Hi, we need a disposable for the PCR labs we supply: a strip of eight 0.2 mL tubes with flat caps. They fill a column with an eight-channel pipette, close it, spin it, cycle it under a heated lid, open it by gloved hand and bin it. Plan on 20 million sets a year. We have a medical plastics cleanroom with injection moulding, thermoforming, blow moulding, welding and film sealing, our own toolroom, and outside suppliers for rubber, foil and machined parts.

It has to fit the blocks people own. Wells and columns are both 9 mm apart, and neighbouring columns may be open and being filled. Each well is a 17° included cone, 6.0 mm across at 11 mm above the tube's tip and relieved below the tip. The block's face is 10 to 13 mm above the tip. The closed strip may stand 24 mm above the tips at most, with all its tops level for the lid, and may reach 10 mm past the end wells' centres. Some cyclers read from above, so give each tube a clear view 3 mm across. A 50 µL reaction should follow the block with a time constant of 6 s or less through the plastic. A full 0.2 mL must stay 3 mm clear of the closure.

It must stay sealed with everything at 105 °C under the lid. Closing should take no more than 15 N a tube by thumb, and opening no more than 10 N at the fingers. It gets stored at -80 °C, autoclaved open at 121 °C, spun at 10,000 g in a supporting rotor, and wiped with ethanol or bleach. Nothing may leach into the sample. People must be able to tell tube 1 from tube 8. It all goes in the waste, so keep a set under 1.6 g.

The designer's answer:

**What heat and pressure ask for**

The wall sets the thermal lag. Fifty microlitres wets about 54 mm² of the cone, leaving out the tip, which does not touch the block. With polypropylene at 0.2 W/mK, a 0.25 mm wall gives 0.00025 / (0.2 × 54e-6) = 23 K/W. Times 0.21 J/K of water, that is 4.8 s. The 6 s limit is reached at 0.31 mm, so the cone must be thin and evenly thick.

Pressure sets the load on the cap. Closing squeezes about 156 µL of air to 131 µL, and the hot water's expansion leaves 122 µL. At 105 °C the air reaches 1.01 × 156/122 × 378/293 = 1.7 bar. Adding 1.2 bar of steam and taking off the atmosphere leaves 1.9 bar. I design for 2 bar, which lifts a cap on a 5.1 mm bore with 0.2 × 20.4 = 4.1 N.

**Where the caps live, and how they seal**

| Choice | Option | Result |
|---|---|---|
| Cap carrier | A hinged cap on each tube | A 7.6 mm cap folded out beside its tube reaches over the next column, 9 mm away. Rejected |
| | Separate strip of eight caps | Nothing overhangs while filling. Chosen |
| Seal | Rubber ring | A second material near the sample, and 160 million rings a year to fit. Rejected |
| | Tapered plug | At 1° a side, 0.04 mm of diameter error moves the cap 0.04 / (2 tan 1°) = 1.1 mm, so the tops are not level. Rejected |
| | Bead in a near-parallel bore, with the rim as stop | Diameter errors change the squeeze, not the height. Chosen |
| Opening | All eight straight up | About 12 N each, 96 N in all. Too much for fingers |
| | Peel from an end tab | One seal at a time. Chosen |

**A tube that is thin only where heat crosses**

The outside follows the well's 17° cone up to about 10 mm above the tip, then becomes a nearly straight body, 5.8 mm across at the shoulder. The cone bears on the well, and the relief keeps the tip free.

The cone wall is 0.25 mm. It thickens to 0.38 mm in the body, and to 0.6 mm in the collar around the seal. A collar as thin as the cone would stretch more and press less on the bead. A 0.6 mm wall all the way down would add about 0.4 g and break the mass limit.

A full 0.2 mL stands 14.6 mm above the tip. The plug ends at 18.7 mm, so 4.1 mm stays clear. Ice takes 9% more room, or 0.9 mm of height, and leaves 3.2 mm; a tube 0.5 mm shorter would leave only 2.7 mm. That sets the tube's height at 21.3 mm. Shoulder rings 7.6 mm across carry seven links, 0.5 mm thick and 3 mm wide at the waist. Their undersides are at 17.4 mm, which is 4.4 mm above the highest block face.

**A seal that snaps but does not lock**

The bead is 5.2 mm across and the bore 5.1 mm at the seal. Each is held to ±0.02 mm, so the squeeze is 0.06 to 0.14 mm on the diameter. The plug is hollow, with a wall of about 0.25 mm at the neck above the bead and 0.37 mm near its root, so the lip springs inward.

A retaining ring, 5.05 mm across, lies 0.5 mm above the seated bead's crown. The thumb feels the bead's crown drop in behind it, then the top lands on the rim. The ring has to stay shallow: one standing 0.3 mm in from the bore would squeeze the bead by 0.7 / 5.2 = 13%.

The mouth opens to 6.1 mm through a rounded lead-in. That leaves the bead 0.45 mm a side for pitch error, and room to tilt while peeling.

**A cap strip that bends between its caps**

The tops are 1 mm thick and 7.6 mm across. Pairs of bowed straps, 0.4 mm thick and 0.8 mm wide, join them. The bows give along the row when the two strips' pitches differ, and bending concentrates there during the peel.

Each tab is as thick as the tops and reaches 8.5 mm from the end cap's axis. With 8.5 N at 6 mm from the axis, the lever to the plug wall is 3.5 mm. In a tab 0.7 mm thick, simple bending would give 8.5 × 3.5 / (7.6 × 0.7² / 6) = 48 MPa. That is past yield, and a folded tab may not open the tube. At 1 mm it is 48 × 0.7² = 24 MPa, below yield. A small pin beneath gives a gloved finger purchase. A 0.3 mm thick window, 3.8 mm across, lies 0.1 mm below each top, away from thumb and lid. A clipped tab corner and a notch in the first shoulder ring mark place 1 on the same side.

**Two mouldings in one resin**

| Piece | Material | Process | What it asks of the shape |
|---|---|---|---|
| Tube strip | Clear medical polypropylene | Injection moulding, three-plate tool, gated on each tip's axis | 0.5° draft; side splits for the collar, which is narrower than the rim and ring; a one-piece core pin through the seal; only 1% undercut at the retaining ring |
| Cap strip | Clear medical polypropylene | Injection moulding, gated at each top's edge | Hollows that open downward; a one-piece bush round each bead; core pins withdrawn first, so the lip can give 0.25 / 5.2 = 4.8% as it strips out |

Polypropylene stands the autoclave and the wipes, and needs no coating. Polystyrene would soften at 121 °C. Thermoforming would not hold the bore to 0.02 mm or keep the cone evenly thin.

The tip gate lets melt rise evenly round the core pin, so it doesn't push the pin sideways or leave a weld line in the seal. At an assumed 8 s cycle, 20 million strips take about 2,800 hours in a 16-strip tool. Bore pins and bead bushes are lapped cavity by cavity. No components are bought in, only resin and packaging.

**From mould to bench**

1. Mould both strips, remove the runners and cool the strips flat.
2. Inspect for flash, short shots and pinholes, and leak-test samples.
3. Bag the strips unjoined.
4. The user racks the tubes, fills them, and presses the caps in along the row.

**Check against the brief**

| Target | Verdict |
|---|---|
| 9 mm pitch; open neighbours | Met: nominal pitch 9 mm, greatest width 7.6 mm |
| Fit in the wells | Met: 17° cone on the given gauge size; ring and links clear the block |
| Closed height 24 mm; level tops | Height met at 22.3 mm. Every top stops on its rim; flatness to be tested |
| 10 mm past end wells | Met: 8.5 mm |
| Clear view 3 mm | Met: 3.8 mm; optical clarity to be tested |
| 50 µL within 6 s | Met by calculation for the wall: 4.8 s |
| 0.2 mL, 3 mm clear | Met while liquid: 4.1 mm at room temperature, about 3.6 mm at 105 °C. When frozen, met by calculation over flat ice: 4.1 - 0.9 = 3.2 mm; any hump is to be measured |
| Sealed at 105 °C | To be tested; depends on the lid |
| Closing, 15 N | To be tested: estimated 11 N at the ring and 12 N to land the top; the tightest bead takes the ring to about 11 × 0.19 / 0.15 = 13.9 N |
| Opening, 10 N | Not met with the tightest beads: estimated 8.5 N at the tab for a nominal bead, which bends below yield at that force. But the tightest bead is squeezed 0.19 mm at the retaining ring, not 0.15 mm, and needs about 8.5 × 0.19 / 0.15 = 10.8 N, a miss |
| -80 °C, 121 °C open, 10,000 g, wipes | To be tested; the rotor must support the cones |
| No leaching | To be tested; the sample meets only bare polypropylene |
| Tube 1 identifiable | Met: marks on both strips |
| Under 1.6 g | Met: about 1.5 g |

**What I accept**

- Hot polypropylene relaxes, so the bead cannot be trusted to hold the cap alone. The lid should press at least 4.1 N on each cap, 33 N a strip, and be opened only after cooling.
- Full 0.2 mL fills cycle more slowly, because part of the liquid stands above the block.
- The solid shoulder ring may sink slightly in moulding. It lies 1.5 mm below the seal.
- Polypropylene is brittle at -80 °C, so strips should warm before they are opened.
- The ±0.02 mm on bead and bore needs a precision tool and constant checking.

**Still open**

- You need to tell me whether the labs' lids press at least 4.1 N on each cap.
- The tightest beads are estimated to open at 10.8 N. Before release, the retaining ring must be made shallower or the greatest squeeze reduced, and the forces and the seal worked out again.
- At the 10 N limit the stress in the tab is 24 × 10 / 8.5 = 28 MPa, close to yield; at 10.8 N it is 30 MPa. Single use allows a curl, but a folded tab may not open the tube, so the opening test must include the tightest beads.

design.py (build123d, millimetres) builds the pieces and their assembly, and ends with product, the parts list, where each made piece names the folder of its shop programs. Its other words: bodies: what moves as one, the first standing still; joints: a tree, each at 0 in the pose drawn; holds_by: the pair that keeps a setting, or hand, or load; flexible: thin and springy; stops: copies that meet at the end of a range; order: each copy with the way it comes from, and how far; show: about six seconds of the product at work; stands: false if it is held, hung or bolted down; comes_out: pulls right out; bends: pressed aside as the other moves; limbs: a latch, tab or flap that bends as part of its piece; yearly: how many are made in a year; spec: the ratings, loads, sizes and flows of such a product.

FILE: design.py
"""Strip of eight 0.2 mL PCR tubes with a strip of flat caps."""
from math import cos, radians, sin, tan

from build123d import *


COUNT = 8
PITCH = 9  # pitch 9: block wells and eight-channel pipettes
DRAFT = 0.5

# Tube, outside
HEIGHT = 21.3  # keeps the plug 3 mm clear of a full 0.2 mL, also when that is frozen flat
RIM_D, RIM_H = 7, 0.9
COLLAR_D, COLLAR_H = 6.3, 3.9
RING_D, RING_H = 7.6, 0.4
LEDGE_RISE = 0.15  # the ring's top and the rim's underside slope toward the collar
EDGE_R = 0.15
BLEND_H, BLEND_R = 1.1, 4
BODY_D = 5.8
# The cone is that of the standard tube 0.2, so that it bears in its well before the tip
GAUGE_D, GAUGE_H, CONE_ANGLE = 6, 11, 17
KNEE_R = 5
LINK_T = 0.5
LINK_W, LINK_R = 3, 4.5  # at its waist, from which it flares into both collars
NOTCH_D, NOTCH_DEPTH = 2, 0.5  # in the back of the first tube's ring, to mark place 1

# Tube, inside
WALL = 0.25  # of cone and tip
# Bead and bore are each held to 0.02 either way, their steel lapped to size cavity by cavity: 0.06 to 0.14 of squeeze
SQUEEZE = 0.1  # the sealing bore is this much under the bead
CATCH = 0.025  # a retaining ring, a soft detent, stands this far in from the bore
CATCH_RISE = 0.5  # its crest lies this far above the seated bead's crown
CATCH_FLANK = 0.1  # height of its underside
MOUTH_D = 6.1  # a rounded lead-in runs from here down to the ring

# Cap
TOP_T = 1  # also the thickness of the tabs, which must not fold in the peel
TOP_D = 7.6  # also the width of the tabs
PLUG_D, PLUG_H, ROOT_R = 4.95, 2.6, 0.2
BEAD_D, BEAD_H = 5.2, 0.9
STEP, STEP_ANGLE = 0.05, 35  # the bead starts with a step and swells from there to its crown, just over the nose
NOSE_R = 0.2
PLUG_WALL = 0.25  # the hollow flares with the bead and leaves it a springy lip
HOLLOW_DRAFT = 4  # thickens the wall toward its root
WINDOW_T = 0.3  # for optical reading
RECESS_D, RECESS_H, RECESS_DRAFT = 4, 0.1, 45  # keeps thumb and lid off the window
STRAP_T = 0.4
STRAP_W, STRAP_R, STRAP_ROOT_R = 0.8, 2.1, 0.3  # a pair of bows between each two tops, which give along the row
TAB_REACH = 8.5  # from the end cap's axis
TAB_R = 1.5
TAB_CLIP = 3  # off the back corner of the first tab, to mark place 1
PIN_D, PIN_H, PIN_AT, PIN_DRAFT = 0.6, 0.9, 6, 3

LIFT = 7.6

SPAN = (COUNT - 1) * PITCH
BORE_D = BEAD_D - SQUEEZE
SEAT = HEIGHT - PLUG_H + NOSE_R  # where the bead's crown seals
RING_TOP = HEIGHT - COLLAR_H
SHOULDER = RING_TOP - RING_H - BLEND_H
HALF_CONE = radians(CONE_ANGLE / 2)
SLOPE = tan(radians(DRAFT))
TIP_R = (GAUGE_D / 2 * cos(HALF_CONE) - GAUGE_H * sin(HALF_CONE)) / (1 - sin(HALF_CONE))  # tangent to the cone


def row():
    """The eight places, centred on the origin."""
    return GridLocations(PITCH, 0, COUNT, 1)


def gaps():
    """The seven places between them."""
    return GridLocations(PITCH, 0, COUNT - 1, 1)


def tip_end(radius):
    """(r, z) where a tip of this radius runs into its cone."""
    return radius * cos(HALF_CONE), TIP_R - radius * sin(HALF_CONE)


def cone_end(radius, top):
    """(r, z) where the cone over a tip of this radius meets the drafted wall that comes down from top, an (r, z)."""
    r, z = tip_end(radius)
    rise = (top[0] - (top[1] - z) * SLOPE - r) / (tan(HALF_CONE) - SLOPE)
    return r + rise * tan(HALF_CONE), z + rise


def tube_outside():
    """One tube as a solid, its tip on the origin."""
    neck = (BODY_D / 2, SHOULDER)
    knee = cone_end(TIP_R, neck)
    ring = (RING_D / 2, RING_TOP - RING_H)
    with BuildPart() as tube:
        with BuildSketch(Plane.XZ) as profile:
            with BuildLine():
                RadiusArc((0, 0), tip_end(TIP_R), -TIP_R)
                Polyline(tip_end(TIP_R), knee, neck)
                RadiusArc(neck, ring, BLEND_R)
                Polyline(ring, (RING_D / 2, RING_TOP), (COLLAR_D / 2, RING_TOP + LEDGE_RISE),
                         (COLLAR_D / 2, HEIGHT - RIM_H - LEDGE_RISE), (RIM_D / 2, HEIGHT - RIM_H),
                         (RIM_D / 2, HEIGHT), (0, HEIGHT), (0, 0))
            make_face()
            fillet(profile.vertices().group_by(Axis.X)[-2], EDGE_R)  # both edges of the rim
            fillet(profile.vertices().filter_by(lambda v: abs(v.X - COLLAR_D / 2) < 1e-3), EDGE_R)  # both ends of the collar
            fillet(profile.vertices().sort_by_distance(knee)[0], KNEE_R)
        revolve(axis=Axis.Z)
    return tube.part


def tube_inside():
    """The room in one tube; 0.2 mL stands just below the shoulder."""
    tip_r = TIP_R - WALL
    knee = cone_end(tip_r, (BORE_D / 2, SEAT))
    bore_top = (BORE_D / 2 + (CATCH_RISE - CATCH_FLANK) * SLOPE, SEAT + CATCH_RISE - CATCH_FLANK)
    catch, mouth = (BORE_D / 2 - CATCH, SEAT + CATCH_RISE), (MOUTH_D / 2, HEIGHT)
    with BuildPart() as room:
        with BuildSketch(Plane.XZ) as profile:
            with BuildLine():
                RadiusArc((0, WALL), tip_end(tip_r), -tip_r)
                Polyline(tip_end(tip_r), knee, bore_top, catch)
                TangentArc(catch, mouth, tangent=(0, 1))
                Polyline(mouth, (0, HEIGHT), (0, WALL))
            make_face()
            fillet(profile.vertices().sort_by_distance(knee)[0], KNEE_R)
        revolve(axis=Axis.Z)
    return room.part


def make_tube_strip():
    """The tips stand on z = 0."""
    outside, inside = tube_outside(), tube_inside()
    with BuildPart() as strip:
        with row():
            add(outside)
        with BuildSketch(Plane.XY.offset(RING_TOP)):  # links, from collar to collar
            Rectangle(SPAN, BORE_D)
            with gaps(), GridLocations(0, LINK_W + 2 * LINK_R, 1, 2):
                Circle(LINK_R, mode=Mode.SUBTRACT)
        extrude(amount=LINK_T)
        with Locations((-SPAN / 2, (RING_D + NOTCH_D) / 2 - NOTCH_DEPTH, RING_TOP)):  # the notch
            Cylinder(NOTCH_D / 2, COLLAR_H, mode=Mode.SUBTRACT)
        with row():
            add(inside, mode=Mode.SUBTRACT)
    return strip.part


def plug_outside():
    """One plug with its sealing bead, as a solid hanging from z = 0."""
    neck, crown = (PLUG_D / 2, BEAD_H - PLUG_H), (BEAD_D / 2, NOSE_R - PLUG_H)
    step = (neck[0] + STEP, neck[1] - STEP / tan(radians(STEP_ANGLE)))
    root = (PLUG_D / 2 + (PLUG_H - BEAD_H - ROOT_R) * SLOPE, -ROOT_R)
    toe, nose = (root[0] + ROOT_R, 0), (BEAD_D / 2 - NOSE_R, -PLUG_H)
    with BuildPart() as plug:
        with BuildSketch(Plane.XZ):
            with BuildLine():
                Polyline(root, neck, step)
                TangentArc(crown, step, tangent=(0, 1))
                RadiusArc(crown, nose, NOSE_R)
                Polyline(nose, (0, -PLUG_H), (0, 0), toe)
                RadiusArc(toe, root, -ROOT_R)
            make_face()
        revolve(axis=Axis.Z)
    return plug.part


def plug_inside():
    """The hollow of one plug, up to its window."""
    ceiling = TOP_T - RECESS_H - WINDOW_T
    lip, neck = (BEAD_D / 2 - PLUG_WALL, -PLUG_H), (PLUG_D / 2 - PLUG_WALL, BEAD_H - PLUG_H)
    corner = (neck[0] - (ceiling - neck[1]) * tan(radians(HOLLOW_DRAFT)), ceiling)
    with BuildPart() as hollow:
        with BuildSketch(Plane.XZ) as profile:
            Polygon((0, -PLUG_H), lip, neck, corner, (0, ceiling), align=None)
            fillet(profile.vertices().sort_by_distance(corner)[0], EDGE_R)
        revolve(axis=Axis.Z)
    return hollow.part


def make_cap_strip():
    """The underside of the tops, which lands on the rims, is z = 0."""
    outside, inside = plug_outside(), plug_inside()
    with BuildPart() as strip:
        with BuildSketch() as tops:  # grip tabs and flat tops
            Rectangle(SPAN + 2 * TAB_REACH, TOP_D)
            chamfer(tops.vertices().group_by(Axis.X)[0].sort_by(Axis.Y)[-1], TAB_CLIP)
            fillet(tops.vertices(), TAB_R)
            Rectangle(SPAN, TOP_D, mode=Mode.SUBTRACT)
            with row():
                Circle(TOP_D / 2)
        extrude(amount=TOP_T)
        with BuildSketch(Plane.XY.offset(TOP_T)) as straps:  # flush with the tops
            with gaps():
                SlotOverall(TOP_D, 2 * STRAP_R, rotation=90)
                SlotOverall(TOP_D - 2 * STRAP_W, 2 * (STRAP_R - STRAP_W), rotation=90, mode=Mode.SUBTRACT)
            with row():
                Circle(TOP_D / 2)
            fillet(straps.vertices().filter_by(lambda v: abs(v.Y) > TOP_D / 2 - STRAP_R), STRAP_ROOT_R)
        extrude(amount=-STRAP_T)
        with row():
            add(outside)
            add(inside, mode=Mode.SUBTRACT)
        with BuildSketch(Plane.XY.offset(TOP_T)):  # a recess over each window
            with row():
                Circle(RECESS_D / 2)
        extrude(amount=-RECESS_H, taper=RECESS_DRAFT, mode=Mode.SUBTRACT)
        with BuildSketch():  # a pin under each tab
            with GridLocations(SPAN + 2 * PIN_AT, 0, 2, 1):
                Circle(PIN_D / 2)
        extrude(amount=-PIN_H, taper=PIN_DRAFT)
    return strip.part


if __name__ == "__main__":
    tube_strip, cap_strip = make_tube_strip(), make_cap_strip()
    assembly = Compound(children=[
        Location((0, 0, 0)) * tube_strip,  # Tube strip-1
        Location((0, 0, HEIGHT + LIFT)) * cap_strip,  # Cap strip-1
    ])

TUBES, CAPS = "Tube strip-1", "Cap strip-1"
CAP_TOP = HEIGHT + LIFT + TOP_T
LAST_STRAP = (SPAN - PITCH) / 2
PEEL = 28  # degrees at one pair of straps; the end bead is free from 17, and the next pair then takes over
# The bore guides the bead while the bows give; an end cap is taken to turn about one line between the tubes
PEEL_DEPTH = 1.6  # of that line, below the rims
WELL_DEPTH = 12
SEATING = 12  # N that land a top on its rim
# (height above the seat, N a cap): the bead goes down the lead-in, crosses the ring and drops in behind it
PRESS = [(LIFT, 0), (1.3, 0), (1, 7), (0.8, 9.5), (0.5, 10.5), (0.3, 8.5), (0.15, 6), (0.03, 6.5), (0, SEATING)]
PULL = [(0, 0), (0.02, 6.5), (0.2, 12), (0.5, 9), (1, 2.5), (1.3, 0), (LIFT, 0)]
# (degrees, N) on an end cap: a thumb flat on its top; a finger under its tab, which frees the outer side of the bead first
THUMB = [[PEEL, 0], [17, 0], [14.5, 6], [12, 9.5], [8.5, 11], [2.5, 5], [0.5, 7.5], [0, SEATING]]
FINGER = [[0, 0], [0.2, 3], [1.5, 4], [4.5, 8.5], [6.5, 8], [9, 2], [17, 0.2], [PEEL, 0.2]]
AT_COLLAR = [PITCH / 2, -COLLAR_D / 2, HEIGHT - COLLAR_H / 2]


def end_cap(name, side):
    """An end cap with its tab, bending at its straps."""
    x0, x1 = sorted((side * LAST_STRAP, side * SPAN))
    return {"name": name, "of": CAPS, "box": [[x0, -TOP_D, -2 * PLUG_H], [x1, TOP_D, 2 * TOP_T]],
            "at": [side * LAST_STRAP, 0, HEIGHT + LIFT - PEEL_DEPTH], "axis": [0, -side, 0],
            "range": [0, PEEL], "after": {"cap": -LIFT}}


product = {
    "name": "8-tube 0.2 mL PCR strip with flat caps",
    "yearly": 20_000_000,
    "pieces": {
        "Tube strip": {"folder": "tube_strip", "material": "PP medical", "finish": "clear"},
        "Cap strip": {"folder": "cap_strip", "material": "PP medical", "finish": "clear", "flexible": True},
    },
    "bodies": {"tubes": [TUBES], "caps": [CAPS]},
    # The bores guide and hold the caps only while the plugs are in them; above that a hand carries the strip
    "joints": [{"name": "cap", "type": "slide", "on": "tubes", "moves": "caps", "at": [SPAN / 2, 0, HEIGHT], "axis": [0, 0, 1],
                "range": [-LIFT, 0], "comes_out": True, "holds_by": [CAPS, TUBES]}],
    "stops": [{"joint": "cap", "at": -LIFT, "between": [CAPS, TUBES]}],
    "bends": [[CAPS, TUBES]],  # the plugs give inward; the collars also stretch, about a quarter as much
    "limbs": [end_cap("peel", 1), end_cap("peel left", -1)],
    "order": [{"put": [TUBES]}, {"put": [CAPS], "from": [0, 0, 1], "travel": 10}],  # by the user; they are packed apart
    "show": [{"move": {"cap": -LIFT}, "seconds": 2.5}, {"move": {"peel": PEEL}, "seconds": 1.5},
             {"move": {"cap": 0}, "seconds": 1.5}, {"move": {"peel": 0}, "seconds": 0.5}],
    "stands": False,  # a rack, block or rotor holds it
    "spec": {
        "mates": [[TUBES, "tube 0.2"], [TUBES, "pitch 9"]],
        "wetted": [TUBES, CAPS], "meets": ["water", "ethanol", "bleach", "autoclave"],
        "range_c": [-80, 121],  # capped to 105 only, under a heated lid; 121 is for autoclaving it open
        "bar": 2,  # steam and trapped air over 0.2 mL at 105 C, while the heated lid holds the caps down
        "rcf": 10000, "grams": 1.5,
        "acts": [
            {"act": "set strip in rack or block", "mate": "tube 0.2 hole", "from": WELL_DEPTH, "to": 0,
             "grip": TUBES, "at": AT_COLLAR, "hold": "rack", "by": ["weight"],
             "curve": [[WELL_DEPTH, 0], [0.2, 0], [0, 1]], "source": "worked"},
            # A capping press bears on all eight tops; its force is given at one of them
            {"act": "strip cap close, all eight at once", "joint": "cap", "from": 0, "to": -LIFT,
             "grip": CAPS, "at": [PITCH / 2, 0, CAP_TOP], "hold": TUBES, "by": [[CAPS, TUBES]],
             "curve": [[z - LIFT, COUNT * force] for z, force in PRESS], "source": "worked"},
            {"act": "strip cap press, one cap by thumb", "joint": "peel", "from": PEEL, "to": 0,
             "grip": CAPS, "at": [SPAN / 2, 0, CAP_TOP], "hold": TUBES, "by": [[CAPS, TUBES]],
             "curve": THUMB, "source": "worked"},
            {"act": "tube from hole", "mate": "tube 0.2 hole", "from": 0, "to": WELL_DEPTH,
             "grip": TUBES, "at": AT_COLLAR, "hold": "block", "by": ["cones sticking in their wells"],
             "curve": [[0, 0], [0.1, 3], [0.5, 0.02], [WELL_DEPTH, 0.02]], "source": "usual value"},
            {"act": "strip cap peel, one cap by its tab", "joint": "peel", "from": 0, "to": PEEL,
             "grip": CAPS, "at": [SPAN / 2 + PIN_AT, 0, CAP_TOP], "hold": TUBES, "by": [[CAPS, TUBES]],
             "curve": FINGER, "source": "worked"},
            # A decapper's comb lifts under all eight tops; its force is given at one of them
            {"act": "strip cap open, all eight at once", "joint": "cap", "from": -LIFT, "to": 0,
             "grip": CAPS, "at": [PITCH / 2, -TOP_D / 2, CAP_TOP - TOP_T / 2], "hold": TUBES, "by": [[CAPS, TUBES]],
             "curve": [[z - LIFT, COUNT * force] for z, force in PULL], "source": "worked"},
        ],
    },
}
